# Rolling stand for a projector and a laptop

**Who needs it**
Schools, training firms and meeting rooms without a ceiling projector. One person wheels the stand in, plugs in and works the laptop beside the picture.

**What it must do**
- Carry a projector up to 300 x 260 mm and, beside it, a laptop up to 310 x 240 mm
- Projector surface: adjustable at least from 1000 to 1400 mm, in steps of 60 mm or less, without tools
- Projector tilt: at least 10° each way, to solid stops
- Laptop surface: fixed, 600 to 800 mm above the floor
- 10 kg on each surface at once, up to 60 mm off the middle, without yielding or slipping
- Equipment must not slide off, and can be strapped down with 40 mm webbing
- Roll on hard floor and short carpet; stay put when parked

**Safety**
- Must not tip at 10° in any direction, the usual test for equipment stands: full height, 10 kg centred on the projector surface, laptop surface empty
- At least 25 mm between parts that close on each other as the height changes

**Limits**
- Floor space: 650 x 600 mm, wheels at any angle
- Mass: 12 kg without equipment
- No packed piece longer than 1 m; the buyer assembles it with hand tools
- Indoors, daily use, wiped with a damp cloth

**Business**
- 20,000 a year
- Factory cost: USD 30 or less, boxed
- The maker is a metal furniture firm with the trade's usual reach: casting, moulding, machining, tube bending, press work, welding, extrusion, wood panels, plating, painting and catalogue hardware, in house or nearby

The designer's answer:

## What the brief asks of the structure

Two loads of 100 N are small for steel. Height is the hard part: a heavy projector stands at 1400 mm or more on a base that must stay inside 650 x 600 mm. Tipping therefore sets the layout, and strength comes second.

Tipping also limits how hard anyone can push. Fully loaded, the cart weighs about 307 N. With both loads centred, its weight acts about 315 mm from the far wheels, so a push at 1450 mm tips it at about 307 x 315 / 1450 = 67 N. At the pole's foot, 1352 mm lower, that is about 90 N m. Towards the laptop about 46 N tips it, but the loaded side tray adds 23 N m, which makes about 85 N m. I size the pole and base for these.

## Keeping it upright

| Base, at the 600 mm limit | Middle to the line between castor axes | Verdict |
|---|---|---|
| Five-arm star, radius 258 mm | 258 x cos 36° = 209 mm | needs a fifth castor, tips sooner |
| H with castors at the corners | 258 mm | chosen |

The 258 mm is half of 600 less the 42 mm that the wheels of a 50 mm twin-wheel castor sweep. I set the castors at 502 x 502 mm, inside the limit, which makes the feet 530 mm long over their plugs.

Feet and cross member are 50 x 30 x 2.5 mm tube. A 1.5 mm wall would save steel, but it would take about 1.7 kg away at 80 mm above the floor, where weight helps most. Higher up, the walls are 2 mm in the pole and 1.5 mm in the arm and trays.

The pole stands 32 mm off the middle, away from the laptop. The cross member lies 6 mm behind the middle of the feet. This opens a bay 246 mm deep on the braked side for the user's toes, but it shortens the rear lever.

## Raising 10 kg without dropping it

| Height lock | At the brief's load | Verdict |
|---|---|---|
| Gas spring | balanced for 10 kg, it pushes the empty head up with 98 N | loses, also on cost |
| Friction screw alone | 2 N m on M8 gives 1250 N and about 375 N of grip; below 0.7 N m the 126 N of head and load slips | depends on the user |
| Stud in a hole, plus a friction screw | the stud carries the weight, the screw takes out play | chosen |

A 30 x 2 mm tube slides in a 38 x 2 mm tube. The 2 mm between them takes a nylon collar at the top and acetal guide shells at the bottom, so coat never rubs on coat. Holes every 50 mm give eleven settings from 950 to 1450 mm, a step beyond the brief at each end. At full height the tubes still overlap by 225 mm.

The lower knob's stud has a 4.5 mm point: 126 N / 15.9 mm² = 8 MPa in shear. The upper knob presses a tongue of the collar on the tube. Eased, it is a brake; tight, it stops the wobble.

A screw in the outer tube runs in a slot opposite the holes. It keeps the holes facing the knobs and stops the tube from pulling out. At the bottom, the guide shells' lips land on the pole saddle. The tilt knob, the lowest part of the head, then still hangs about 34 mm above the collar, clear of fingers.

With the 67 N push, the inner tube sees 42 N m at the collar. Slot and holes leave a section modulus of about 870 mm³, so the stress is 48 MPa.

## Aiming the picture

A U bracket straddles the tube's top on an M6 pivot. A second M6 bolt, 47 mm lower, runs in arc slots whose ends stop the tray at 12°. Its knob squeezes the cheeks on the tube. At 2 N m the bolt pulls about 1670 N; two faces at a friction of 0.15 hold 2 x 0.15 x 1670 x 0.047 = 24 N m. A 10 kg projector 60 mm off the middle, with its centre 150 mm above the pivot and tilted fully, needs about 98 x (0.059 + 0.031) = 9 N m.

## Carrying the laptop

The brief wants this surface fixed, so a clamp ring round the pole would add parts and a joint that can slip. A 20 mm square arm is welded on, with a gusset below. The tray's top is at 691 mm. Three studs welded under the tray pass through the arm, which leaves no screw heads under the laptop.

## How each family is made

At 20,000 a year press tools and small moulds pay. Stock tube needs only sawing, drilling and a little milling, which suits the USD 30 aim.

| Pieces | Material | Process | What it asks of the shape |
|---|---|---|---|
| Feet, cross member, arm, pole tubes | S235 tube | saw, drill in jigs; mill the arm's cope and the inner tube's slot; powder coat | stock sections; rivet nuts or through bolts in thin walls |
| Saddles, tilt bracket | DC01 sheet, 2.5 and 3 mm | progressive die, tumble, coat | bends near one thickness; room for the coat |
| Trays | DC01, 1.5 mm | blank, pierce and bend the lips, coat | reliefs at lip ends, flat corners |
| Gusset, tray pad | DC01, 2.5 mm | blank, tumble, coat | blunt corners |
| Tube plugs | PP | injection mould | draft, crush ribs |
| Collar; guide shells | PA6; POM | injection mould | draft, even walls |
| Knobs | PA6-GF30 | mould over a stud or insert | cored from behind |
| Knob studs | C10C | cold head, roll thread, zinc plate | point thinner than the thread's core |

Castors, screws, nuts, washers, weld studs, weld nuts, rivet nuts and the tilt knob's brass insert are bought. Two of the four castors have brakes.

## From weld jig to classroom

1. Weld the end saddles to the cross member; the pole saddle, weld nuts, arm and gusset to the outer tube; the pad and bracket to the top tray; the studs to the side tray.
2. Coat each weldment with its threads masked. Set the rivet nuts and press in the plugs.
3. Press the guide shells on the inner tube, slide it in, snap the collar home and drive the stop screw.
4. The buyer fits the castors, bolts the cross frame over the feet and screws the pole on. Then come the height knobs, the side tray, and the top tray with its two bolts and knob.

## Check against the brief

| Target | Verdict |
|---|---|
| Equipment sizes | met: 337 x 297 mm between the top tray's lips, 347 x 297 mm between the side tray's |
| 1000 to 1400 mm, steps of 60 mm | met: 950 to 1450 mm, steps of 50 mm |
| Tilt 10°, solid stops | met: 12° each way |
| Laptop at 600 to 800 mm | met: 691 mm |
| 10 kg on each tray | missed in part: with both height knobs undone, the top tray can drop; otherwise to be tested: the inner tube sees 48 MPa and the pole's foot 90 N m / 1935 mm³ = 47 MPa, against a yield of 235 MPa, but the pole saddle and the cross member's wall round its rivet nuts must still be worked out at 90 N m before release |
| Retention and straps | to be tested with equipment strapped down: lips stand 9.5 mm above the tray floor on all four sides, as a laptop could slide off open ends; the 50 mm slots take the webbing and lie 15 mm from the tray's ends, which leaves 340 - 2 x 17.5 = 305 mm between them on top and 350 - 2 x 17.5 = 315 mm at the side, for equipment of 300 and 310 mm; 12 mm further in, it would cover them; at the side tray's pole end the arm blocks the middle slot, so straps go through the outer two |
| Rolling and parking | to be tested |
| No tipping at 10° | to be tested: about 13.3° calculated, towards the pole's side |
| 25 mm between closing parts | met: about 34 mm between tilt knob and collar |
| 650 x 600 mm | to be measured with the bought castors: about 643 x 591 mm with castors and pedals swung out |
| 12 kg | to be weighed: 11.3 kg, about 11.5 kg coated, before the index bolt |
| 1 m packed, hand tools | met: the pole packs at 873 mm; hex key and spanners |
| Indoor use, damp cloth | to be tested: powder coat, zinc and plastic; the screws, nuts and washers are zinc plated, as blackened ones would soon rust |
| USD 30 | not costed: pieces, labour and box need pricing before release; stock tube, shared sections, press tools and catalogue castors serve it |

Tipping sets the size of the base. On feet 60 mm shorter at the rear, the centre of mass lies 997 mm up and 180 mm inside the rear wheels, and atan(180/997) = 10.2°. Play and flex use up nearly all of the 0.2°, and a projector set 60 mm back brings it to about 8.6°. With the cross member 50 mm shorter on the pole's side, the cart tips there at about 10.6°. The larger base adds about 0.5 kg and takes nearly all of the floor space. I estimate its centre of mass 975 mm up, 235 mm inside the rear wheels and 231 mm inside those on the pole's side: atan(235/975) = 13.6° and atan(231/975) = 13.3°. A projector set 60 mm towards the pole's side brings it to about 11.8°. Stopping one hole lower gains about 0.4°.

Two smaller trade-offs and one danger remain:
- With the upper knob loose, the collar has about 0.7 mm of play.
- The slot makes the inner tube softer in twist; how far a push at the top tray's corner turns the picture has yet to be calculated.
- If both height knobs are undone and the head is let go, it sinks to its bottom stop. With 10 kg that is a fall of up to 500 mm, so the need to hold the load without slipping is missed here. A sprung index bolt must replace the screwed lower stud. Its size and spring are still to be worked out. Its holes must be tall enough for it to drop in while the head slides past, and both must survive the catch.

The model that follows lacks the index bolt and its holes and must not be released without them. Before that, the cart must be priced, the pole saddle and the cross member's wall worked out at 90 N m, the base tipped at 10°, the inner tube rechecked at 67 N with its taller holes, the index bolt tried with a falling load, and equipment of full size strapped down.

design.py (build123d, millimetres) builds the pieces and their assembly, and ends with product, the parts list, where each made piece names the folder of its shop programs. Its other words: bodies: what moves as one, the first standing still; joins: how the copies of a body hold; joints: a tree, each at 0 in the pose drawn; after: joints that move first; holds_by: the pair that keeps a setting, or hand, or load; stops: copies that meet at the end of a range; rolls: how it runs on the floor; order: each copy with the way it comes from, and how far; show: about six seconds of the product at work; set: formed after fitting; comes_out: pulls right out; along: threaded on before the wire is fixed; prop: only held or worked on; carries: the load of its use; yearly: how many are made in a year; spec: the ratings, loads, sizes and flows of such a product.

FILE: design.py
"""Projector and laptop cart: an H base on castors, a telescopic pole, a tilting top tray and a side tray."""

import math

from build123d import *


# Base
base_w, base_l, base_z = 552, 530, 80  # overall sizes, and the height of the tubes' middle
tube_w, tube_h, tube_r = 50, 30, 3
base_wall, pole_wall, arm_wall = 2.5, 2, 1.5  # the thickest lies lowest, against tipping
cross_y, pole_x = 6, -32  # the pole stands off the middle, away from the side tray
cap_t = 2.5
plug_depth, plug_wall, plug_crush = 11, 1.5, 0.3  # the plugs' spigots and ribs
plate_t, bend_r = 2.5, 2.5  # saddles, tray pad and gusset
coat, side_gap = 0.1, 0.35  # a powder coat; a channel's room each side for two coats and its bends
saddle_depth, saddle_corner = 30, 3
end_saddle_l, end_bolt_pitch = 105, 77
pole_saddle_l, screw_x, screw_y = 62, 23, 14
drain_d = 12  # under the pole
bolt_d, bolt_hole = 6, 7  # M6, with room for the coat
saddle_nut_d, castor_nut_d, nut_sink, nut_plain = 9, 11, 0.8, 5  # M6 and M8 countersunk rivet nuts
nut_room = 0.2  # their holes are drilled so much larger, for the coat

# Castors
castor_y, trail = 251, 11
stem_d, stem_l = 8, 15  # M8 x 15 stem
wheel_d, wheel_w, wheel_gap, hub_d = 50, 13, 19, 39
axle_d, swivel_d = 6, 9
castor_top = 60
pedal_y, pedal_z, pedal_travel = -trail - 15, 35, 25

# Pole
outer_d, outer_top = 38, 825
inner_d, inner_top = 30, 1038
index_d, index_pitch, top_hole_z = 5, 50, 910
drop, rise = 100, 400  # the index holes put the top tray at 950 to 1450
overrun = 0.5  # the stops lie this far past the end holes, well within the reach of the index stud's cone
knob_z = (810, 760)
boss_af, boss_h, boss_pilot = 14, 6.5, 10.5  # DIN 929 M8 weld nut
collar_d, collar_t = 40, 3
collar_l, collar_gap, collar_slit, tongue_w = 22, 0.15, 2, 5  # the collar's sleeve
clamp_pad_w, clamp_pad_back = 12, 16.5  # its tongue under the clamp stud: width, and from the axis to its back
barb_d, barb_z, barb_catch, barb_hole = 4.6, -15, 0.8, 5  # its snap peg
guide_play, guide_l, guide_cut, guide_lip = 0.4, 25, 2, 2  # guide shells, for a bore within 0.2 with its seam scarfed
guide_rib_h, guide_rib_r, guide_lead, peg_tight = 0.3, 3, 3, 0.05
pin_d, pin_z = 4.8, 760  # the stop pin is a stock sheet-metal screw
pin_l, pin_pilot = 9.5, 4  # the hole that ST4.8 takes in 2 mm steel
keyway_w = 6  # the inner tube's slot, in which that screw runs

# Knobs
knob_d, knob_root_d, lobe_d, lobe_blend, knob_h = 33, 24, 10, 4, 13
knob_wall, knob_hub_d, knob_bore, knob_draft = 2, 15.5, 8.5, 1
short_hub, long_hub = 12.5, 15
clamp_spare = 2  # between the upper knob's hub and its weld nut; the lower knob seats on its nut
insert_l, insert_groove_d, insert_groove_l = 9, 8.5, 2  # the tilt knob's M6 insert
stud_d, stud_pitch, stud_plain = 8, 1.25, 2  # M8
point_d, point_l, cone_l, tip_d, shoulder_gap = 4.5, 5.5, 2.5, 1.5, 1  # the index stud's point
stud_af, stud_head_h, stud_cover = 10, 4.5, 2.5  # the head inside the knob

# Trays
tray_t, tray_bend_r, tray_depth, tray_corner = 1.5, 1.5, 300, 25
lip_h, lip_corner, lip_x, lip_y = 11, 3, 280, 240  # lip_x and lip_y: lengths of the lips along x and y
relief_w, relief_l = 2, 6  # at the ends of the lips
top_w, top_z = 340, 1050
side_w, side_x, side_z = 350, 170, 691
slot_l, slot_w, slot_pitch, slot_inset = 50, 5, 73, 15  # three strap slots along each end, clear of the longest equipment
arm_w, arm_r, gusset_leg, gusset_tip = 20, 2.5, 35, 3
arm_l, arm_hole, tray_stud_pitch, tray_stud_l = 310, 8.5, 80, 30
arm_washer_d = 18  # ISO 7093 M6: it spans the arm and bears on its side walls

# Tilt
cheek_w, cheek_depth, cheek_corner, cheek_t = 50, 73, 16, 3
pad_w, pad_corner = 100, 10  # spreads the bracket's moment into the top tray
pivot_z, clamp_r, tilt_max = 1026, 47, 12
arc_w, neck_w, neck_l = 7, 6, 3  # ISO 8678 M6 square neck at its longest, within the cheek's slot
tilt_hole, clamp_bolt_l = 6.5, 50

# Standard M6 nut and washer
nut_af, nut_h, washer_d, washer_t = 10, 5.2, 12, 1.6

# Worked out
foot_x = (base_w - tube_w) / 2
foot_l = base_l - 2 * cap_t
base_top, base_bottom = base_z + tube_h / 2, base_z - tube_h / 2
saddle_in = tube_w + 2 * side_gap
saddle_half = saddle_in / 2 + plate_t
cross_l = 2 * (foot_x - saddle_half)
pole_z = base_top + plate_t
outer_l, outer_bore = outer_top - pole_z, outer_d - 2 * pole_wall
inner_z = pole_z + drop + overrun + guide_lip  # fully down, the guide shells' lips stand on the pole saddle
inner_l = inner_top - inner_z
index_z = [top_hole_z - i * index_pitch for i in range((drop + rise) // index_pitch + 2)]
guide_z = inner_z - guide_lip + guide_l / 2
keyway_z = (pin_z - rise - overrun + (keyway_w - pin_d) / 2, pin_z + drop + keyway_w / 2)  # fully up, its lower end meets the stop pin
collar_bore = inner_d + guide_play + 2 * coat
clamp_z = pivot_z - clamp_r
cheek_in = inner_d + 2 * side_gap
cheek_toe = side_gap / cheek_depth  # the cheeks close in until their tips lie on the tube
pad_z = top_z - tray_t - plate_t
web_z = pad_z - cheek_t
pivot_half, clamp_half = (cheek_in / 2 + cheek_t - cheek_toe * (web_z - z) for z in (pivot_z, clamp_z))
arc_half = tilt_max + math.degrees((neck_w / 2 - math.sqrt(arc_w**2 - neck_w**2) / 2) / clamp_r)  # its ends meet the neck's corners
arm_z = side_z - tray_t - arm_w / 2
arm_start = math.sqrt(outer_d**2 - arm_w**2) / 2  # the tips of the cope, from the pole's axis
tray_studs = [side_x + i * tray_stud_pitch for i in (-1, 0, 1)]
index_reach = outer_d / 2 + boss_h + short_hub  # from the pole's axis to the knobs' faces
clamp_reach = index_reach + clamp_spare
clamp_stud_l = clamp_reach - stud_cover - stud_head_h - clamp_pad_back  # from under the head
index_stud_l = index_reach - stud_cover - stud_head_h - inner_d / 2 - shoulder_gap
UP, DOWN = (Align.CENTER, Align.CENTER, Align.MIN), (Align.CENTER, Align.CENTER, Align.MAX)


def hexagon(af):
    return RegularPolygon(af / 2, 6, major_radius=False)


def turned(*points):
    """A solid of revolution about z, from (radius, z) points."""
    with BuildPart() as body:
        with BuildSketch(Plane.XZ):
            Polygon(*points, align=None)
        revolve(axis=Axis.Z)
    return body.part


def box_tube(plane, w, h, r, t, length):
    with BuildPart() as tube:
        with BuildSketch(plane):
            RectangleRounded(w, h, r)
            RectangleRounded(w - 2 * t, h - 2 * t, r - t, mode=Mode.SUBTRACT)
        extrude(amount=length)
    return tube.part


def channel(inside, depth, length, corner, t=plate_t, toe=0):
    """A U along y, open downward, with the underside of its web at z = 0; its legs lean in by the slope toe."""
    outline = lambda half, top: [(s * (half + toe * z), z) for s, z in ((-1, -depth), (1, -depth), (1, top), (-1, top))]
    with BuildPart() as u:
        with BuildSketch(Plane.XZ) as section:
            Polygon(*outline(inside / 2 + t, t), align=None)
            fillet(section.vertices().group_by(Axis.Y)[-1], bend_r + t)
            Polygon(*outline(inside / 2, 0), align=None, mode=Mode.SUBTRACT)
            fillet(section.vertices().filter_by(lambda v: abs(v.Y) < 0.01), bend_r)
        extrude(amount=length / 2, both=True)
        fillet(u.edges().filter_by(Axis.X).group_by(Axis.Z)[0], corner)
    return u.part


def tray(width, sides):
    """A sheet with its underside at z = 0, and a lip on each side given as (direction, distance, length)."""
    outer_r = tray_bend_r + tray_t
    with BuildPart() as sheet:
        with BuildSketch():
            RectangleRounded(width, tray_depth, tray_corner)
            with GridLocations(width - 2 * slot_inset, slot_pitch, 2, 3):
                SlotOverall(slot_l, slot_w, rotation=90, mode=Mode.SUBTRACT)
            for angle, reach, length in sides:
                with Locations(Rot(Z=angle) * Pos(reach, 0)):
                    Rectangle(2 * outer_r, length, mode=Mode.SUBTRACT)
                    with GridLocations(0, length + relief_w, 1, 2):
                        SlotOverall(2 * relief_l, relief_w, mode=Mode.SUBTRACT)
        extrude(amount=tray_t)
        for angle, reach, length in sides:
            with BuildPart(mode=Mode.PRIVATE) as lip:
                with BuildSketch(Plane.XZ):
                    with Locations((reach - outer_r, outer_r)):
                        Circle(outer_r)
                        Circle(tray_bend_r, mode=Mode.SUBTRACT)
                        Rectangle(outer_r, outer_r, align=(Align.MIN, Align.MAX), mode=Mode.INTERSECT)
                    with Locations((reach, outer_r)):
                        Rectangle(tray_t, lip_h - outer_r, align=(Align.MAX, Align.MIN))
                extrude(amount=length / 2, both=True)
                fillet(lip.edges().filter_by(Axis.X).group_by(Axis.Z)[-1], lip_corner)
            add(Rot(Z=angle) * lip.part)
    return sheet.part


def plug(w, h, r, t):
    """A cap below z = 0 and a hollow spigot above it, with ribs that crush in the tube's bore."""
    bore_w, bore_h, rib_r, rib_h = w - 2 * t, h - 2 * t, 0.6, 0.3
    with BuildPart() as body:
        with BuildSketch():
            RectangleRounded(w, h, r)
        extrude(amount=-cap_t, taper=2)
        fillet(body.edges().group_by(Axis.Z)[0], 0.8)
        with BuildSketch():
            RectangleRounded(bore_w - 2 * rib_h, bore_h - 2 * rib_h, 2)
        extrude(amount=plug_depth, taper=1)
        with BuildSketch():
            with GridLocations(bore_w / 2, bore_h + 2 * (plug_crush - rib_r), 2, 2):
                Circle(rib_r)
            with GridLocations(bore_w + 2 * (plug_crush - rib_r), bore_h / 2, 2, 2):
                Circle(rib_r)
        ribs = extrude(amount=plug_depth - 3, taper=0.6)
        extrude(ribs.faces().group_by(Axis.Z)[-1], amount=2, taper=12)  # lead-in
        with BuildSketch(Plane((0, 0, plug_depth), (1, 0, 0), (0, 0, -1))):
            RectangleRounded(bore_w - 2 * (rib_h + plug_wall), bore_h - 2 * (rib_h + plug_wall), 1.2)
        extrude(amount=plug_depth, taper=1, mode=Mode.SUBTRACT)
        fillet(body.edges(Select.LAST).group_by(Axis.Z)[0], 0.6)
    return body.part


def star(inset):
    with BuildSketch() as outline:
        Circle(knob_root_d / 2 - inset)
        with PolarLocations((knob_d - lobe_d) / 2, 4):
            Circle(lobe_d / 2 - inset)
        fillet(outline.vertices().filter_by(lambda v: min(abs(v.X), abs(v.Y)) > 1), lobe_blend + inset)
    return Pos(Z=-knob_h) * outline.sketch


def grip(hub_l):
    """A four-lobed grip with its face at z = 0, cored from below round a hub."""
    with BuildPart() as knob:
        extrude(star(0), amount=knob_h, taper=knob_draft)
        fillet(knob.edges().group_by(Axis.Z)[-1], 1.2)
        extrude(star(knob_wall), amount=knob_h - stud_cover, taper=knob_draft, mode=Mode.SUBTRACT)
        with Locations((0, 0, -stud_cover)):
            Cone(knob_hub_d / 2 - 0.25, knob_hub_d / 2, hub_l - stud_cover, align=DOWN)
        fillet(knob.edges().filter_by_position(Axis.Z, -stud_cover - 0.01, -stud_cover + 0.01), 0.6)
    return knob.part


def make_foot():
    with BuildPart() as foot:
        add(box_tube(Plane.XZ.offset(-foot_l / 2), tube_w, tube_h, tube_r, base_wall, foot_l))
        with Locations(Plane.YZ), Locations((cross_y, 0)), GridLocations(end_bolt_pitch, 0, 2, 1):
            Hole(bolt_hole / 2)
        with Locations(Pos(Z=-tube_h / 2) * Rot(X=180)), GridLocations(0, 2 * castor_y, 1, 2):
            CounterSinkHole((castor_nut_d + nut_room) / 2, castor_nut_d / 2 + nut_sink, 2 * base_wall, 90)
    return foot.part


def make_foot_plug():
    with BuildPart() as cap:
        add(plug(tube_w, tube_h, tube_r, base_wall))
        with Locations((0, 0, foot_l / 2 - castor_y)):  # clears the castor's nut, either way up
            Cylinder(castor_nut_d / 2 + 2, tube_h, rotation=(90, 0, 0), mode=Mode.SUBTRACT)
    return cap.part


def make_cross_member():
    with BuildPart() as member:
        add(box_tube(Plane.YZ.offset(-cross_l / 2), tube_w, tube_h, tube_r, base_wall, cross_l))
        with Locations(Plane.XZ), Locations((pole_x, 0)):
            Hole(bolt_hole / 2)
        with Locations((pole_x, 0, tube_h / 2)), GridLocations(2 * screw_x, 2 * screw_y, 2, 2):
            CounterSinkHole((saddle_nut_d + nut_room) / 2, saddle_nut_d / 2 + nut_sink, 2 * base_wall, 90)
    return member.part


def make_end_saddle():
    with BuildPart() as saddle:
        add(channel(saddle_in, saddle_depth, end_saddle_l, saddle_corner))
        with Locations(Plane.YZ), Locations((0, -tube_h / 2)), GridLocations(end_bolt_pitch, 0, 2, 1):
            Hole(bolt_hole / 2)
    return saddle.part


def make_pole_saddle():
    with BuildPart() as saddle:
        add(channel(saddle_in, saddle_depth, pole_saddle_l, saddle_corner))
        with Locations(Plane.YZ), Locations((0, -tube_h / 2)):
            Hole(bolt_hole / 2)
        with GridLocations(2 * screw_y, 2 * screw_x, 2, 2):
            Hole(bolt_hole / 2)
        Hole(drain_d / 2)
    return saddle.part


def make_outer_tube():
    with BuildPart() as tube:
        Cylinder(outer_d / 2, outer_l, align=UP)
        Hole(outer_bore / 2)
        with BuildSketch(Plane.YZ), Locations(*[(0, z - pole_z) for z in knob_z]):
            Circle(boss_pilot / 2)
        extrude(amount=-outer_d, mode=Mode.SUBTRACT)
        with BuildSketch(Plane.YZ):
            with Locations((0, pin_z - pole_z)):
                Circle(pin_pilot / 2)
            with Locations((0, outer_l + barb_z)):  # for the collar's peg
                Circle(barb_hole / 2)
        extrude(amount=outer_d, mode=Mode.SUBTRACT)
    return tube.part


def make_inner_tube():
    with BuildPart() as tube:
        Cylinder(inner_d / 2, inner_l, align=UP)
        Hole(inner_d / 2 - pole_wall)
        with BuildSketch(Plane.YZ), Locations(*[(0, z - inner_z) for z in index_z]):
            Circle(index_d / 2)
        extrude(amount=-inner_d, mode=Mode.SUBTRACT)
        with BuildSketch(Plane.YZ), Locations((0, sum(keyway_z) / 2 - inner_z)):  # keeps the head from turning and from coming out
            SlotCenterToCenter(keyway_z[1] - keyway_z[0], keyway_w, rotation=90)
        extrude(amount=inner_d, mode=Mode.SUBTRACT)
        with BuildSketch(Plane.YZ):
            with Locations((0, guide_z - inner_z)):  # for the guide shells' pegs
                Circle(index_d / 2)
            with Locations((0, pivot_z - inner_z), (0, clamp_z - inner_z)):
                Circle(tilt_hole / 2)
        extrude(amount=inner_d, both=True, mode=Mode.SUBTRACT)
    return tube.part


def make_arm():
    """Its origin lies on the pole's axis."""
    with BuildPart() as arm:
        add(box_tube(Plane.YZ.offset(arm_start), arm_w, arm_w, arm_r, arm_wall, arm_l))
        Hole(outer_d / 2)  # the cope
        with Locations(*[(x - pole_x, 0) for x in tray_studs]):
            Hole(arm_hole / 2)
    return arm.part


def make_arm_plug():
    return plug(arm_w, arm_w, arm_r, arm_wall)


gusset_outline = [(gusset_tip, 0), (gusset_leg, 0), (gusset_leg, -gusset_tip), (gusset_tip, -gusset_leg), (0, -gusset_leg), (0, -gusset_tip)]


def make_gusset():
    with BuildPart() as gusset:
        with BuildSketch() as outline:
            Polygon(*gusset_outline[::-1], align=None)
            fillet(outline.vertices(), plate_t / 2)
        extrude(amount=plate_t)
    return gusset.part


long_lips = [(a, tray_depth / 2, lip_x) for a in (90, 270)]
side_lips = long_lips + [(a, side_w / 2, lip_y) for a in (0, 180)]
top_lips = long_lips + [(a, top_w / 2, lip_y) for a in (0, 180)]


def make_side_tray():
    return tray(side_w, side_lips)


def make_top_tray():
    return tray(top_w, top_lips)


def make_tray_pad():
    with BuildPart() as pad:
        with BuildSketch():
            RectangleRounded(pad_w, pad_w, pad_corner)
        extrude(amount=plate_t)
    return pad.part


def make_tilt_bracket():
    with BuildPart() as bracket:
        add(channel(cheek_in, cheek_depth, cheek_w, cheek_corner, cheek_t, cheek_toe))
        with BuildSketch(Plane.YZ), Locations((0, pivot_z - web_z)):
            Circle(tilt_hole / 2)
            SlotArc(Edge.make_circle(clamp_r, start_angle=270 - arc_half, end_angle=270 + arc_half), arc_w)
        extrude(amount=inner_d, both=True, mode=Mode.SUBTRACT)
    return bracket.part


def pad_cone():
    """The face of the collar's pad, which leans in from the flange until it lies on the inner tube."""
    return turned((0, 0), (0, -collar_l), (inner_d / 2, -collar_l), (collar_bore / 2, 0))


def make_collar():
    """A flange on the outer tube's mouth. Its sleeve has two tongues: at -y a pad that the clamp stud presses on the inner tube,
    and at +y one whose peg snaps into the outer tube, giving way into the inner tube's slot."""
    bore, sleeve, slope = collar_bore / 2, outer_bore / 2 - collar_gap, math.tan(math.radians(0.6))
    lean, back = collar_l * slope, clamp_pad_back + (outer_top - knob_z[0] - stud_d / 2) * slope
    with BuildPart() as collar:
        add(turned((bore, 0), (bore + lean, -collar_l), (sleeve - lean, -collar_l), (sleeve, 0), (collar_d / 2, 0), (collar_d / 2 - 0.05, collar_t), (bore + 0.3, collar_t)))
        fillet(collar.edges().group_by(Axis.Z)[-1].sort_by(SortBy.RADIUS)[-1], 1)
        with BuildPart():
            Cylinder(bore + 0.5, collar_l, align=DOWN)
            Box(clamp_pad_w + collar_slit, outer_d, collar_l, align=(Align.CENTER, Align.MAX, Align.MAX), mode=Mode.INTERSECT)
            add(pad_cone(), mode=Mode.SUBTRACT)
        with BuildSketch(Plane.YZ):  # a flat for the stud's end
            Polygon((-back, 0), (-outer_d, 0), (-outer_d, -collar_l), (lean - back, -collar_l), align=None)
        extrude(amount=clamp_pad_w / 2, both=True, mode=Mode.SUBTRACT)
        for width, way in ((clamp_pad_w, 1), (tongue_w, -1)):
            with BuildSketch(Plane.XZ), Locations((0, -collar_l)), GridLocations(width + collar_slit, 0, 2, 1):
                Trapezoid(collar_slit, collar_l, 89.4, align=(Align.CENTER, Align.MIN))
            extrude(amount=way * outer_d, mode=Mode.SUBTRACT)
        with BuildPart():
            with BuildSketch(Plane.YZ), Locations((outer_bore / 2, barb_z)):
                Polygon((-0.8, -barb_d / 2), (-0.45, -barb_d / 2), (barb_catch, barb_d / 4), (barb_catch, barb_d / 2), (-0.8, barb_d / 2), align=None)  # a 20 degree lead-in
            extrude(amount=barb_d, both=True)
            with Locations((0, 0, barb_z)):
                Cylinder(barb_d / 2, 2 * outer_d, rotation=(90, 0, 0), mode=Mode.INTERSECT)
    return collar.part


def guide_arch(radius):
    """A half round along y above z = guide_cut, with drafted ends."""
    with BuildPart() as arch:
        with BuildSketch(Plane.XY.offset(guide_cut)):
            Rectangle(outer_d, guide_l)
        extrude(amount=outer_d / 2, taper=0.6)
        Cylinder(radius, guide_l, rotation=(90, 0, 0), mode=Mode.INTERSECT)
    return arch.part


def make_guide_shell():
    """Half of the lower guide. It runs on two ribs, which pass between the pole's welds and are shaved by a tight bore."""
    r, seat, end = (outer_bore - guide_play) / 2, inner_d / 2 + coat, guide_l / 2
    with BuildPart() as shell:
        with BuildSketch(Plane.XZ):
            Circle(r - guide_rib_h)
            with PolarLocations(r - guide_rib_r, 4, 45):
                Circle(guide_rib_r)
            Circle(seat, mode=Mode.SUBTRACT)
        extrude(amount=end, both=True)
        with BuildSketch(Plane.XZ.offset(end)):  # the lip under the tube's end
            Circle(seat + 0.5)
            Rectangle(outer_d, inner_d - 2 * pole_wall - 1, mode=Mode.SUBTRACT)
        extrude(amount=-guide_lip)
        shell_ends = (0, -end), (seat + 1, -end), (r + 0.1, guide_lead - end), (r + 0.1, end - guide_lead), (seat + 1, end), (0, end)
        add(Rot(X=90) * turned(*shell_ends), mode=Mode.INTERSECT)  # lead-ins
        add(guide_arch(outer_bore / 2), mode=Mode.INTERSECT)
        with Locations((0, 0, inner_d / 2 + 0.5)):  # the peg is pressed into a hole of the inner tube
            Cylinder((index_d + peg_tight) / 2, pole_wall + 1, align=DOWN)
        chamfer(shell.edges(Select.LAST).group_by(Axis.Z)[0], 0.4)
        Hole(index_d / 4)
    return shell.part


def knob_stud(length):
    """M8, with z = 0 under its head."""
    with BuildPart() as stud:
        Cylinder(stud_d / 2, length, align=DOWN)
        with BuildSketch():
            hexagon(stud_af)
        extrude(amount=stud_head_h)
    return stud.part


def make_clamp_stud():
    """Its flat end presses the collar's pad on the inner tube: eased, a brake; tight, it takes out the play."""
    return knob_stud(clamp_stud_l)


point_end = -index_stud_l - point_l
point_profile = [(0, point_end), (tip_d / 2, point_end), (point_d / 2, point_end + cone_l), (point_d / 2, -index_stud_l)]


def make_index_stud():
    """Its cone draws an index hole into line, and its point carries the weight. Its shoulder stays off the tube."""
    with BuildPart() as stud:
        add(knob_stud(index_stud_l))
        add(turned(*point_profile, (0, -index_stud_l)))
    return stud.part


stud_in_knob = Pos(Z=-stud_cover - stud_head_h)


def make_height_knob():
    with BuildPart() as knob:
        add(grip(short_hub))
        add(stud_in_knob * make_clamp_stud(), mode=Mode.SUBTRACT)
    return knob.part


def make_tilt_knob():
    with BuildPart() as knob:
        add(grip(long_hub))
        add(Pos(Z=-long_hub) * make_knob_insert(), mode=Mode.SUBTRACT)
        Hole(bolt_d / 2)
        with BuildSketch(Plane.XY.offset(insert_l - long_hub)):
            Circle(knob_bore / 2)
        extrude(amount=long_hub - insert_l, taper=-2 * knob_draft, mode=Mode.SUBTRACT)
    return knob.part

# Bought parts


def make_screw(length):
    """ISO 7380 M6."""
    with BuildPart() as screw:
        with BuildSketch(Plane.XZ):
            with BuildLine():
                Polyline((2.5, 3.3), (0, 3.3), (0, -length), (2.4, -length), (bolt_d / 2, 0.6 - length), (bolt_d / 2, 0), (5.25, 0), (5.25, 0.5))
                RadiusArc((2.5, 3.3), (5.25, 0.5), 6)
            make_face()
        revolve(axis=Axis.Z)
        with BuildSketch(Plane.XY.offset(3.3)):
            hexagon(4)
        extrude(amount=-2.1, mode=Mode.SUBTRACT)
    return screw.part


def make_stop_pin():
    """ISO 7049 ST4.8."""
    with BuildPart() as screw:
        with BuildSketch(Plane.XZ):
            with BuildLine():
                Polyline((3, 4), (0, 4), (0, -pin_l), (0.5, -pin_l), (pin_d / 2, 3.8 - pin_l), (pin_d / 2, 0), (4.55, 0), (4.55, 2.3))
                RadiusArc((3, 4), (4.55, 2.3), 2)
            make_face()
        revolve(axis=Axis.Z)
        with Locations((0, 0, 4)), PolarLocations(0, 2, 0, 180):
            Box(4.8, 1, 2.4, align=DOWN, mode=Mode.SUBTRACT)
    return screw.part

def make_clamp_bolt():
    """ISO 8678 M6, with a square neck."""
    with BuildPart() as bolt:
        with BuildSketch(Plane.XZ):
            with BuildLine():
                Polyline((0, 3.3), (0, -clamp_bolt_l), (bolt_d / 2, -clamp_bolt_l), (bolt_d / 2, 0), (6.75, 0), (6.75, 0.8))
                TangentArc((0, 3.3), (6.75, 0.8), tangent=(1, 0))
            make_face()
        revolve(axis=Axis.Z)
        Box(neck_w, neck_w, neck_l, align=DOWN)
    return bolt.part


def make_nut():
    """ISO 7040 M6, with a nylon ring."""
    with BuildPart() as nut:
        with BuildSketch():
            hexagon(nut_af)
        extrude(amount=nut_h)
        Cylinder(4.6, 7, align=UP)
        Hole(bolt_d / 2)
    return nut.part


def make_knob_insert():
    """Its flats carry the torque, its groove keeps the grip on, and its face bears on the washer."""
    with BuildPart() as insert:
        with BuildSketch():
            hexagon(nut_af)
        extrude(amount=insert_l)
        with BuildSketch(Plane.XY.offset(insert_l / 2)):
            Circle(nut_af)
            Circle(insert_groove_d / 2, mode=Mode.SUBTRACT)
        extrude(amount=insert_groove_l / 2, both=True, mode=Mode.SUBTRACT)
        Hole(bolt_d / 2)
    return insert.part


def make_washer(d):
    return turned((3.2, 0), (d / 2, 0), (d / 2, washer_t), (3.2, washer_t))


def make_tray_stud():
    """ISO 13918 PT M6; its flange is welded on at z = 0."""
    return turned((0, 0), (3.75, 0), (3.75, 0.8), (bolt_d / 2, 0.8), (bolt_d / 2, tray_stud_l - 0.6), (2.4, tray_stud_l), (0, tray_stud_l))


def make_rivet_nut(d, body_d):
    """As set, flush with the wall at z = 0."""
    r, length, bulge = body_d / 2, d + 6, -base_wall - 1.5
    return turned((d / 2, 0), (d / 2, -length), (r, -length), (r, bulge), (r + 1.2, bulge), (r + 1.2, -base_wall), (r, -base_wall), (r, -nut_sink), (r + nut_sink, 0))


def make_weld_nut():
    with BuildPart() as nut:
        with BuildSketch():
            hexagon(boss_af)
        extrude(amount=boss_h)
        Cylinder(boss_pilot / 2 - 0.05, 0.9, align=DOWN)
        Hole(stud_d / 2)
    return nut.part


def make_castor_stem():
    """Castor pieces stand on the floor at z = 0, about the swivel's axis."""
    with BuildPart() as stem:
        with Locations((0, 0, base_bottom)):
            Cylinder(stem_d / 2, stem_l, align=UP)
            Cylinder(swivel_d / 2, 22, align=DOWN)
        with BuildSketch(Plane.XY.offset(castor_top)):
            hexagon(13)
        extrude(amount=base_bottom - castor_top)
    return stem.part


def make_castor_body(braked):
    with BuildPart() as body:
        with Locations((0, -trail, wheel_d / 2)):
            Cylinder(wheel_d / 2 - 1, wheel_gap - 1, rotation=(0, 90, 0))
            fillet(body.edges().filter_by(GeomType.CIRCLE), 1.5)
            Cylinder(axle_d / 2 + 0.1, wheel_gap, rotation=(0, 90, 0), mode=Mode.SUBTRACT)
        with Locations((0, 0, castor_top)):
            Cylinder(wheel_gap / 2 - 0.7, castor_top - wheel_d / 2, align=DOWN)
            Hole(swivel_d / 2 + 0.1, 18)
        if braked:
            with Locations((0, pedal_y - 5, pedal_z - 1)):
                Box(5, 20, 16, mode=Mode.SUBTRACT)
            with Locations((0, pedal_y, pedal_z)):
                Cylinder(1.5, 6, rotation=(0, 90, 0))
    return body.part


def make_castor_wheels():
    """Both wheel centres on their axle."""
    face = wheel_gap / 2 + wheel_w
    half = [(axle_d / 2, wheel_gap / 2), (hub_d / 2, wheel_gap / 2), (hub_d / 2, face), (hub_d / 2 - 2, face + 0.6), (0, face + 0.6)]
    return turned(*half, *[(r, -z) for r, z in half[::-1]])


def make_castor_tyre():
    with BuildPart() as tyre:
        Cylinder(wheel_d / 2, wheel_w, align=UP)
        fillet(tyre.edges().filter_by(GeomType.CIRCLE), 2.5)
        Hole(hub_d / 2)
    return tyre.part


def make_brake_pedal():
    """About its pivot."""
    with BuildPart() as pedal:
        with BuildSketch(Plane.YZ):
            SlotCenterPoint((-6, 2), (0, 0), 7)
            Circle(1.6, mode=Mode.SUBTRACT)
        extrude(amount=2.3, both=True)
        with BuildSketch(Plane.XY.offset(5.5)), Locations((0, -14)):
            RectangleRounded(wheel_gap - 3, 11, 3)
        extrude(amount=2.5)
    return pedal.part


# What the trays carry; not sold with the cart
projector_size, projector_at, lens_x, lens_d = (210, 105, 38), (-37, 4), -34, 48
laptop_size, laptop_at, screen_h, screen_lean = (232, 200, 8), (172, -25), 158, 18


def make_projector():
    w, d, h = projector_size
    with BuildPart() as case:
        with BuildSketch(Plane.XY.offset(6)):
            RectangleRounded(w, d, 14)
        extrude(amount=h)
        fillet(case.edges().group_by(Axis.Z)[-1], 3)
        with GridLocations(w - 40, d - 30, 2, 2):
            Cylinder(7, 6, align=UP)
        with Locations((lens_x, -d / 2, lens_d / 2 + 2)):
            Cylinder(lens_d / 2 + 1.5, 12, rotation=(90, 0, 0))
        with Locations((w / 2 - 28, -d / 2, h / 2 + 6)), GridLocations(11, 0, 3, 1):
            Box(7, 3, h - 12, mode=Mode.SUBTRACT)
        with Locations((w / 2 - 70, -d / 2, h - 8)):  # the remote control's window
            Box(14, 3, 8, mode=Mode.SUBTRACT)
        with Locations((-w / 2, 0, h / 2 + 6)), GridLocations(0, 8, 1, 8):
            Box(3, 4, h - 12, mode=Mode.SUBTRACT)
    return case.part


def make_projector_lens():
    r = lens_d / 2 - 2
    return turned((0, 0), (r, 0), (r, 6), (r - 3, 6), (r - 10, 2), (0, 4))


def make_laptop():
    w, d, h = laptop_size
    with BuildPart() as case:
        with BuildSketch():
            RectangleRounded(w, d, 6)
        extrude(amount=h)
    return case.part


def make_laptop_screen():
    """With the keys that lie in front of it."""
    w, d, h = laptop_size
    with BuildPart() as screen:
        with Locations(Pos(0, d / 2 - 6, h) * Rot(X=-screen_lean)):
            Box(w, 5, screen_h, align=(Align.CENTER, Align.MAX, Align.MIN))
        with Locations((0, d / 2 - 8, h)):
            Box(w - 30, 100, 1, align=(Align.CENTER, Align.MAX, Align.MIN))
        with Locations((0, d / 2 - 64, h)), GridLocations(15.5, 17, 13, 5):
            Box(13, 14, 2, align=UP)
    return screen.part


if __name__ == "__main__":
    TO_X, FROM_X, FROM_Y, FLIP = Rot(Y=90), Rot(Y=-90), Rot(X=90), Rot(X=180)  # z points to +x, -x, -y, -z
    pole = Pos(pole_x, cross_y)
    sides = (-1, 1)
    castors = [Pos(s * foot_x, e * castor_y) for e in sides for s in sides]  # the first two are braked
    axles = [c * Pos(0, -trail, wheel_d / 2) for c in castors]
    screws = [pole * Pos(s * screw_x, e * screw_y) for s in sides for e in sides]
    bolts = [Pos(s * foot_x, cross_y + e * end_bolt_pitch / 2, base_z) * Rot(Y=s * 90) for s in sides for e in sides] + [pole * Pos(Z=base_z) * FROM_Y]
    knobs = [pole * Pos(-reach, 0, z) * FROM_X * Rot(Z=48) for reach, z in zip((clamp_reach, index_reach), knob_z)]
    pivot, clamp = (pole * Pos(Z=z) * TO_X for z in (pivot_z, clamp_z))
    base_seats = [b * FLIP * Pos(Z=saddle_half) for b in bolts]
    arm_seats = [Pos(x, cross_y, arm_z - arm_w / 2) * FLIP for x in tray_studs]
    projector, laptop = Pos(*projector_at, top_z), Pos(*laptop_at, side_z)

    foot, foot_plug, end_saddle, guide_shell = make_foot(), make_foot_plug(), make_end_saddle(), make_guide_shell()
    height_knob, weld_nut, tray_stud = make_height_knob(), make_weld_nut(), make_tray_stud()
    castor_nut, saddle_nut = make_rivet_nut(stem_d, castor_nut_d), make_rivet_nut(bolt_d, saddle_nut_d)
    base_bolt, saddle_screw, nut = make_screw(65), make_screw(16), make_nut()
    washer, arm_washer = make_washer(washer_d), make_washer(arm_washer_d)
    stem, wheels, tyre, pedal = make_castor_stem(), make_castor_wheels(), make_castor_tyre(), make_brake_pedal()
    braked_body, plain_body = make_castor_body(True), make_castor_body(False)

    assembly = Compound(children=[
        Pos(0, cross_y, base_z) * make_cross_member(),  # Cross member-1
        *[Pos(s * foot_x, cross_y, base_top) * end_saddle for s in sides],  # End saddle
        *[Pos(s * foot_x, 0, base_z) * foot for s in sides],  # Foot
        *[Pos(s * foot_x, e * foot_l / 2, base_z) * Rot(X=e * 90) * foot_plug for e in sides for s in sides],  # Foot plug
        *[c * Pos(Z=base_bottom) * FLIP * castor_nut for c in castors],  # Castor nut
        *[s * Pos(Z=base_top) * saddle_nut for s in screws],  # Saddle nut
        pole * Pos(Z=base_top) * Rot(Z=90) * make_pole_saddle(),  # Pole saddle-1
        pole * Pos(Z=pole_z) * make_outer_tube(),  # Outer tube-1
        *[pole * Pos(-outer_d / 2, 0, z) * FROM_X * weld_nut for z in knob_z],  # Weld nut
        pole * Pos(Z=arm_z) * make_arm(),  # Arm-1
        pole * Pos(arm_start + arm_l, 0, arm_z) * FROM_X * Rot(Z=90) * make_arm_plug(),  # Arm plug-1
        pole * Pos(outer_d / 2, plate_t / 2, arm_z - arm_w / 2) * FROM_Y * make_gusset(),  # Gusset-1
        Pos(side_x, cross_y, side_z - tray_t) * make_side_tray(),  # Side tray-1
        *[Pos(x, cross_y, side_z - tray_t) * FLIP * tray_stud for x in tray_studs],  # Tray stud
        pole * Pos(Z=outer_top) * Rot(Z=-90) * make_collar(),  # Collar-1
        pole * Pos(outer_d / 2, 0, pin_z) * TO_X * make_stop_pin(),  # Stop pin-1
        pole * Pos(Z=inner_z) * make_inner_tube(),  # Inner tube-1
        *[pole * Pos(Z=guide_z) * Rot(Z=s * 90) * FROM_Y * guide_shell for s in sides],  # Guide shell
        *[k * height_knob for k in knobs],  # Height knob
        knobs[0] * stud_in_knob * make_clamp_stud(),  # Clamp stud-1
        knobs[1] * stud_in_knob * make_index_stud(),  # Index stud-1
        pole * Pos(Z=web_z) * make_tilt_bracket(),  # Tilt bracket-1
        pole * Pos(Z=pad_z) * make_tray_pad(),  # Tray pad-1
        pole * Pos(Z=top_z - tray_t) * make_top_tray(),  # Top tray-1
        pivot * FLIP * Pos(Z=pivot_half) * make_screw(50),  # Pivot bolt-1
        pivot * Pos(Z=pivot_half + washer_t) * nut,  # Pivot nut-1
        clamp * FLIP * Pos(Z=clamp_half) * make_clamp_bolt(),  # Clamp bolt-1
        clamp * Pos(Z=clamp_half + washer_t) * make_knob_insert(),  # Knob insert-1
        clamp * Pos(Z=clamp_half + washer_t + long_hub) * make_tilt_knob(),  # Tilt knob-1
        *[a * washer for a in (pivot * Pos(Z=pivot_half), clamp * Pos(Z=clamp_half))],  # Tilt washer
        *[b * Pos(Z=saddle_half) * base_bolt for b in bolts],  # Base bolt
        *[s * Pos(Z=pole_z) * saddle_screw for s in screws],  # Saddle screw
        *[s * washer for s in base_seats],  # Washer
        *[s * arm_washer for s in arm_seats],  # Arm washer
        *[s * Pos(Z=washer_t) * nut for s in base_seats + arm_seats],  # Nut
        *[c * stem for c in castors],  # Castor stem
        *[c * braked_body for c in castors[:2]],  # Braked castor body
        *[c * plain_body for c in castors[2:]],  # Castor body
        *[c * Pos(0, pedal_y, pedal_z) * pedal for c in castors[:2]],  # Brake pedal
        *[a * TO_X * wheels for a in axles],  # Castor wheels
        *[a * Rot(Y=s * 90) * Pos(Z=wheel_gap / 2) * tyre for a in axles for s in sides],  # Castor tyre
        projector * make_projector(),  # Projector-1
        projector * Pos(lens_x, -projector_size[1] / 2 - 6, lens_d / 2 + 2) * FROM_Y * make_projector_lens(),  # Projector lens-1
        laptop * make_laptop(),  # Laptop-1
        laptop * make_laptop_screen(),  # Laptop screen-1
    ])


def copies(name, *numbers):
    return [f"{name}-{n}" for n in numbers]


def put(names, way, travel):
    return {"put": names, "from": way, "travel": travel}


def made(name, material, finish, **more):
    return {name: {"folder": name.lower().replace(" ", "_"), "material": material, "finish": finish, **more}}


def thread(male, d, pitch, start, end):
    return [{"male": male, "d": d, "pitch": pitch, "from": [0, 0, start], "to": [0, 0, end]}]


PX, NX, PY, NY, PZ, NZ = [1, 0, 0], [-1, 0, 0], [0, 1, 0], [0, -1, 0], [0, 0, 1], [0, 0, -1]
TUBE, SHEET, WIRE = "mild steel S235", "steel DC01", "cold-heading steel C10C"
POWDER, BLACK, SCREW = "#434447 paint", "#2a2a2c plastic", "zinc steel"
CASTOR = "twin-wheel swivel castor 50 mm, M8 x 15 stem, 30 kg (set of four, two braked)"
castor_at = {i + 1: (s * foot_x, e * castor_y) for i, (e, s) in enumerate((e, s) for e in (-1, 1) for s in (-1, 1))}
castor_body = dict(enumerate(copies("Braked castor body", 1, 2) + copies("Castor body", 1, 2), 1))
castor_wheels = {n: [f"Castor wheels-{n}", *copies("Castor tyre", 2 * n - 1, 2 * n)] for n in castor_at}
castor_unit = {n: [f"Castor stem-{n}", castor_body[n], *castor_wheels[n]] + [f"Brake pedal-{n}"] * (n < 3) for n in castor_at}
studs = {1: "Clamp stud-1", 2: "Index stud-1"}
clamp_thread, index_thread = (thread(True, stud_d, stud_pitch, -length, -stud_plain) for length in (clamp_stud_l, index_stud_l))
unlocked, locked = {"lock 1": 360, "lock 2": 4 * 360}, {"lock 1": 0, "lock 2": 0}  # four turns draw the point out of its hole

product = {
    "name": "Projector and laptop cart",
    "yearly": 20000,
    "pieces": {
        **made("Cross member", TUBE, POWDER), **made("Foot", TUBE, POWDER), **made("Arm", TUBE, POWDER),
        **made("Outer tube", TUBE, POWDER), **made("Inner tube", TUBE, POWDER),
        **made("End saddle", SHEET, POWDER), **made("Pole saddle", SHEET, POWDER), **made("Tilt bracket", SHEET, POWDER),
        **made("Gusset", SHEET, POWDER), **made("Side tray", SHEET, POWDER), **made("Top tray", SHEET, POWDER), **made("Tray pad", SHEET, POWDER),
        **made("Foot plug", "PP", "#434447 plastic"), **made("Arm plug", "PP", "#434447 plastic"),
        **made("Collar", "PA6", BLACK), **made("Guide shell", "acetal (POM)", BLACK),
        **made("Height knob", "PA6-GF30", "#434447 plastic"), **made("Tilt knob", "PA6-GF30", "#434447 plastic"),
        **made("Clamp stud", WIRE, "zinc steel", threads=clamp_thread), **made("Index stud", WIRE, "zinc steel", threads=index_thread),
        "Stop pin": {"bought": f"TAPPING {pin_d}x{pin_l}", "finish": SCREW},
        "Base bolt": {"bought": "ISO7380 M6x65", "finish": SCREW},
        "Saddle screw": {"bought": "ISO7380 M6x16", "finish": SCREW},
        "Pivot bolt": {"bought": "ISO7380 M6x50", "finish": SCREW},
        "Washer": {"bought": "ISO7089 M6", "finish": SCREW},
        "Tilt washer": {"bought": "ISO7089 M6", "finish": SCREW},
        "Arm washer": {"bought": "large washer ISO 7093 M6", "material": "steel", "finish": SCREW},
        "Nut": {"bought": "ISO7040 M6", "finish": SCREW},
        "Knob insert": {"bought": "grooved hexagon moulding insert M6 x 9", "material": "brass C360", "finish": "brass", "threads": thread(False, bolt_d, 1, 0, insert_l)},
        "Pivot nut": {"bought": "ISO7040 M6", "finish": SCREW},
        "Tray stud": {"bought": f"weld stud ISO 13918 PT M6 x {tray_stud_l}", "material": TUBE, "finish": SCREW, "threads": thread(True, bolt_d, 1, 2, tray_stud_l)},
        "Clamp bolt": {"bought": f"cup square bolt ISO 8678 M6 x {clamp_bolt_l}", "material": "steel", "finish": SCREW, "threads": thread(True, bolt_d, 1, 18 - clamp_bolt_l, -clamp_bolt_l)},
        "Weld nut": {"bought": "weld nut DIN 929 M8", "material": TUBE, "finish": POWDER, "threads": thread(False, stud_d, stud_pitch, -0.9, boss_h)},
        "Castor nut": {"bought": "countersunk rivet nut M8", "material": "steel", "finish": "zinc steel", "set": True, "threads": thread(False, stem_d, 1.25, -nut_plain, -stem_d - 6)},
        "Saddle nut": {"bought": "countersunk rivet nut M6", "material": "steel", "finish": "zinc steel", "set": True, "threads": thread(False, bolt_d, 1, -nut_plain, -bolt_d - 6)},
        "Castor stem": {"bought": CASTOR, "material": "steel", "finish": "zinc steel", "threads": thread(True, stem_d, 1.25, base_bottom, base_bottom + stem_l)},
        "Braked castor body": {"bought": CASTOR, "material": "PA6", "finish": BLACK},
        "Castor body": {"bought": CASTOR, "material": "PA6", "finish": BLACK},
        "Brake pedal": {"bought": CASTOR, "material": "PA6", "finish": BLACK},
        "Castor wheels": {"bought": CASTOR, "material": "PA6", "finish": "#48494b plastic"},
        "Castor tyre": {"bought": CASTOR, "material": "TPU", "finish": "#9c9c9e plastic"},
        "Projector": {"bought": "projector", "prop": True, "material": "ABS", "finish": "#dcdcde plastic", "grams": 1200},
        "Projector lens": {"bought": "projector", "prop": True, "material": "ABS", "finish": "black plastic", "grams": 50},
        "Laptop": {"bought": "laptop", "prop": True, "material": "ABS", "finish": "#b4b4ba plastic", "grams": 800},
        "Laptop screen": {"bought": "laptop", "prop": True, "material": "ABS", "finish": "#15171f plastic", "grams": 300},
    },
    "bodies": {
        "frame": ["Cross member-1"],
        "slider": ["Inner tube-1", *copies("Guide shell", 1, 2), "Tilt washer-2"],
        "clamp bolt": ["Clamp bolt-1"],
        "head": ["Tilt bracket-1", "Tray pad-1", "Top tray-1", "Pivot bolt-1", "Tilt washer-1", "Pivot nut-1", "Projector-1", "Projector lens-1"],
        "tilt knob": ["Tilt knob-1", "Knob insert-1"],
        **{f"knob {n}": [f"Height knob-{n}", studs[n]] for n in (1, 2)},
        **{f"castor {n}": [castor_body[n]] for n in castor_at},
        **{f"wheels {n}": castor_wheels[n] for n in castor_at},
        **{f"pedal {n}": [f"Brake pedal-{n}"] for n in (1, 2)},
    },
    "joins": [
        # MIG fillet welds
        *[[c, "Cross member-1", "weld"] for c in copies("End saddle", 1, 2)],
        *[[c, "Outer tube-1", "weld"] for c in ["Pole saddle-1", "Arm-1", "Gusset-1", *copies("Weld nut", 1, 2)]],
        ["Gusset-1", "Arm-1", "weld"],
        ["Tray pad-1", "Top tray-1", "weld"], ["Tilt bracket-1", "Tray pad-1", "weld"],  # spot welds
        *[[c, "Side tray-1", "weld"] for c in copies("Tray stud", 1, 2, 3)],  # stud welds
        # Rivet nuts are upset behind the wall
        *[[f"Castor nut-{n}", f"Foot-{2 - n % 2}", "stake"] for n in castor_at],
        *[[c, "Cross member-1", "stake"] for c in copies("Saddle nut", 1, 2, 3, 4)],
        # Plugs grip by their ribs, the guide shells by their pegs
        *[[f"Foot plug-{n}", f"Foot-{2 - n % 2}", "press"] for n in castor_at],
        ["Arm plug-1", "Arm-1", "press"], ["Collar-1", "Outer tube-1", "snap"],
        *[[c, "Inner tube-1", "press"] for c in copies("Guide shell", 1, 2)],
        *[[f"Height knob-{n}", studs[n], "overmould"] for n in (1, 2)],
        ["Tilt knob-1", "Knob insert-1", "overmould"],
        ["Projector-1", "Top tray-1", "rests"], ["Laptop-1", "Side tray-1", "rests"],
    ],
    "joints": [
        *[{"name": f"lock {n}", "type": "screw", "on": "frame", "moves": f"knob {n}", "at": [pole_x, cross_y, z], "axis": NX,
           "pitch": stud_pitch, "range": [0, 8 * 360], "comes_out": True} for n, z in enumerate(knob_z, 1)],
        # At every 50 mm the index stud's point carries the weight. The stop pin in its slot keeps the tube from turning
        {"name": "height", "type": "slide", "on": "frame", "moves": "slider", "at": [pole_x, cross_y, outer_top], "axis": PZ,
         "range": [-drop - overrun, rise + overrun], "after": unlocked, "holds_by": ["Collar-1", "Inner tube-1"]},
        {"name": "bolt play", "type": "slide", "on": "slider", "moves": "clamp bolt", "at": [pole_x, cross_y, clamp_z], "axis": NX,
         "range": [0, 1], "after": {"tilt lock": 360}},  # after one turn of the knob; with the knob off the bolt pulls right out
        {"name": "tilt lock", "type": "screw", "on": "clamp bolt", "moves": "tilt knob", "at": [pole_x, cross_y, clamp_z], "axis": PX,
         "pitch": 1, "range": [0, 13 * 360], "comes_out": True},
        {"name": "tilt", "type": "hinge", "on": "slider", "moves": "head", "at": [pole_x, cross_y, pivot_z], "axis": PX,
         "range": [-tilt_max, tilt_max], "after": {"tilt lock": 360}, "holds_by": ["Tilt bracket-1", "Inner tube-1"]},
        *[{"name": f"swivel {n}", "type": "hinge", "on": "frame", "moves": f"castor {n}", "at": [x, y, castor_top], "axis": PZ} for n, (x, y) in castor_at.items()],
        *[{"name": f"axle {n}", "type": "hinge", "on": f"castor {n}", "moves": f"wheels {n}", "at": [x, y - trail, wheel_d / 2], "axis": PX} for n, (x, y) in castor_at.items()],
        *[{"name": f"brake {n}", "type": "hinge", "on": f"castor {n}", "moves": f"pedal {n}", "at": [x, y + pedal_y, pedal_z], "axis": PX,
           "range": [0, pedal_travel], "holds_by": [f"Brake pedal-{n}", castor_body[n]]} for n, (x, y) in castor_at.items() if n < 3],
    ],
    "stops": [
        {"joint": "height", "at": -drop - overrun, "between": ["Guide shell-1", "Pole saddle-1"]},
        {"joint": "height", "at": rise + overrun, "between": ["Inner tube-1", "Stop pin-1"]},
        *[{"joint": "tilt", "at": a, "between": ["Tilt bracket-1", "Clamp bolt-1"]} for a in (-tilt_max, tilt_max)],
    ],
    "rolls": {"along": PY, "wheels": [[f"axle {n}", f"Castor tyre-{2 * n}"] for n in castor_at]},

    # Each weldment is coated before anything else goes on it. The grips are moulded round their studs and insert, not pushed on
    "order": [
        put(["Cross member-1"], PZ, 50), put(["End saddle-1"], NX, 30), put(["End saddle-2"], PX, 30),
        put(copies("Saddle nut", 1, 2, 3, 4), PZ, 30),
        *[step for n in (1, 2) for step in (
            {"group": f"foot {n}", "steps": [
                {"put": [f"Foot-{n}"]}, put(copies("Castor nut", n, n + 2), NZ, 30),
                put([f"Foot plug-{n}"], NY, 20), put([f"Foot plug-{n + 2}"], PY, 20),
                put(castor_unit[n], NZ, 30), put(castor_unit[n + 2], NZ, 30)]},
            put([f"@foot {n}"], NZ, 50))],
        put(copies("Base bolt", 1, 2), NX, 80), put(copies("Washer", 1, 2), PX, 20), put(copies("Nut", 1, 2), PX, 20),
        put(copies("Base bolt", 3, 4), PX, 80), put(copies("Washer", 3, 4), NX, 20), put(copies("Nut", 3, 4), NX, 20),
        {"group": "slider", "steps": [
            {"put": ["Inner tube-1"]}, put(["Guide shell-1"], NX, 30), put(["Guide shell-2"], PX, 30)]},
        {"group": "pole", "steps": [
            {"put": ["Outer tube-1"]}, put(["Pole saddle-1"], NZ, 20), put(copies("Weld nut", 1, 2), NX, 20),
            put(["Arm-1"], PX, 30), put(["Gusset-1"], [1, 0, -1], 30), put(["Arm plug-1"], PX, 20),
            put(["@slider"], PZ, 650), put(["Collar-1"], PZ, 260), put(["Stop pin-1"], PX, 20)]},
        put(["@pole"], PZ, 50), {"put": copies("Saddle screw", 1, 3), "path": [[0, 0, 30], [0, -300, 0]]},
        {"put": copies("Saddle screw", 2, 4), "path": [[0, 0, 30], [0, 300, 0]]},
        put(["Base bolt-5"], NY, 80), put(["Washer-5"], PY, 20), put(["Nut-5"], PY, 20),
        *[step for n in (1, 2) for step in (
            {"group": f"knob {n}", "steps": [{"put": [studs[n]]}, put([f"Height knob-{n}"], NX, 30)]},
            put([f"@knob {n}"], NX, 30))],
        {"group": "side tray", "steps": [{"put": ["Side tray-1"]}, put(copies("Tray stud", 1, 2, 3), NZ, 20)]},
        put(["@side tray"], PZ, 40), put(copies("Arm washer", 1, 2, 3), NZ, 20), put(copies("Nut", 6, 7, 8), NZ, 20),
        {"group": "head", "steps": [{"put": ["Top tray-1"]}, put(["Tray pad-1"], NZ, 20), put(["Tilt bracket-1"], NZ, 20)]},
        put(["@head"], PZ, 90), put(["Pivot bolt-1", "Clamp bolt-1"], NX, 60),
        put(copies("Tilt washer", 1, 2), PX, 20), put(["Pivot nut-1"], PX, 20),
        {"group": "tilt knob", "steps": [{"put": ["Knob insert-1"]}, put(["Tilt knob-1"], PX, 30)]},
        put(["@tilt knob"], PX, 30),
        put(["Projector-1", "Projector lens-1"], PZ, 40), put(["Laptop-1", "Laptop screen-1"], PZ, 40),
    ],

    "show": [
        {"move": {"roll": 200}, "seconds": 1},
        {"move": {"brake 1": pedal_travel, "brake 2": pedal_travel}, "seconds": 0.4},
        {"move": unlocked, "seconds": 0.8},
        {"move": {"height": 300}, "seconds": 1.3},
        {"move": locked, "seconds": 0.8},
        {"move": {"tilt lock": 360}, "seconds": 0.4},
        {"move": {"tilt": tilt_max}, "seconds": 0.5},
        {"move": {"tilt": -tilt_max}, "seconds": 0.8},
        {"move": {"tilt lock": 0}, "seconds": 0.4},
    ],
    # With 10 kg on the top tray at 1450 mm and the castors trailing inward, it stands on a 10 degree slope
    "carries": [{"on": ["Top tray-1"], "newtons": 100}, {"on": ["Side tray-1"], "newtons": 100}],
    "spec": {"grams": 11300},
}
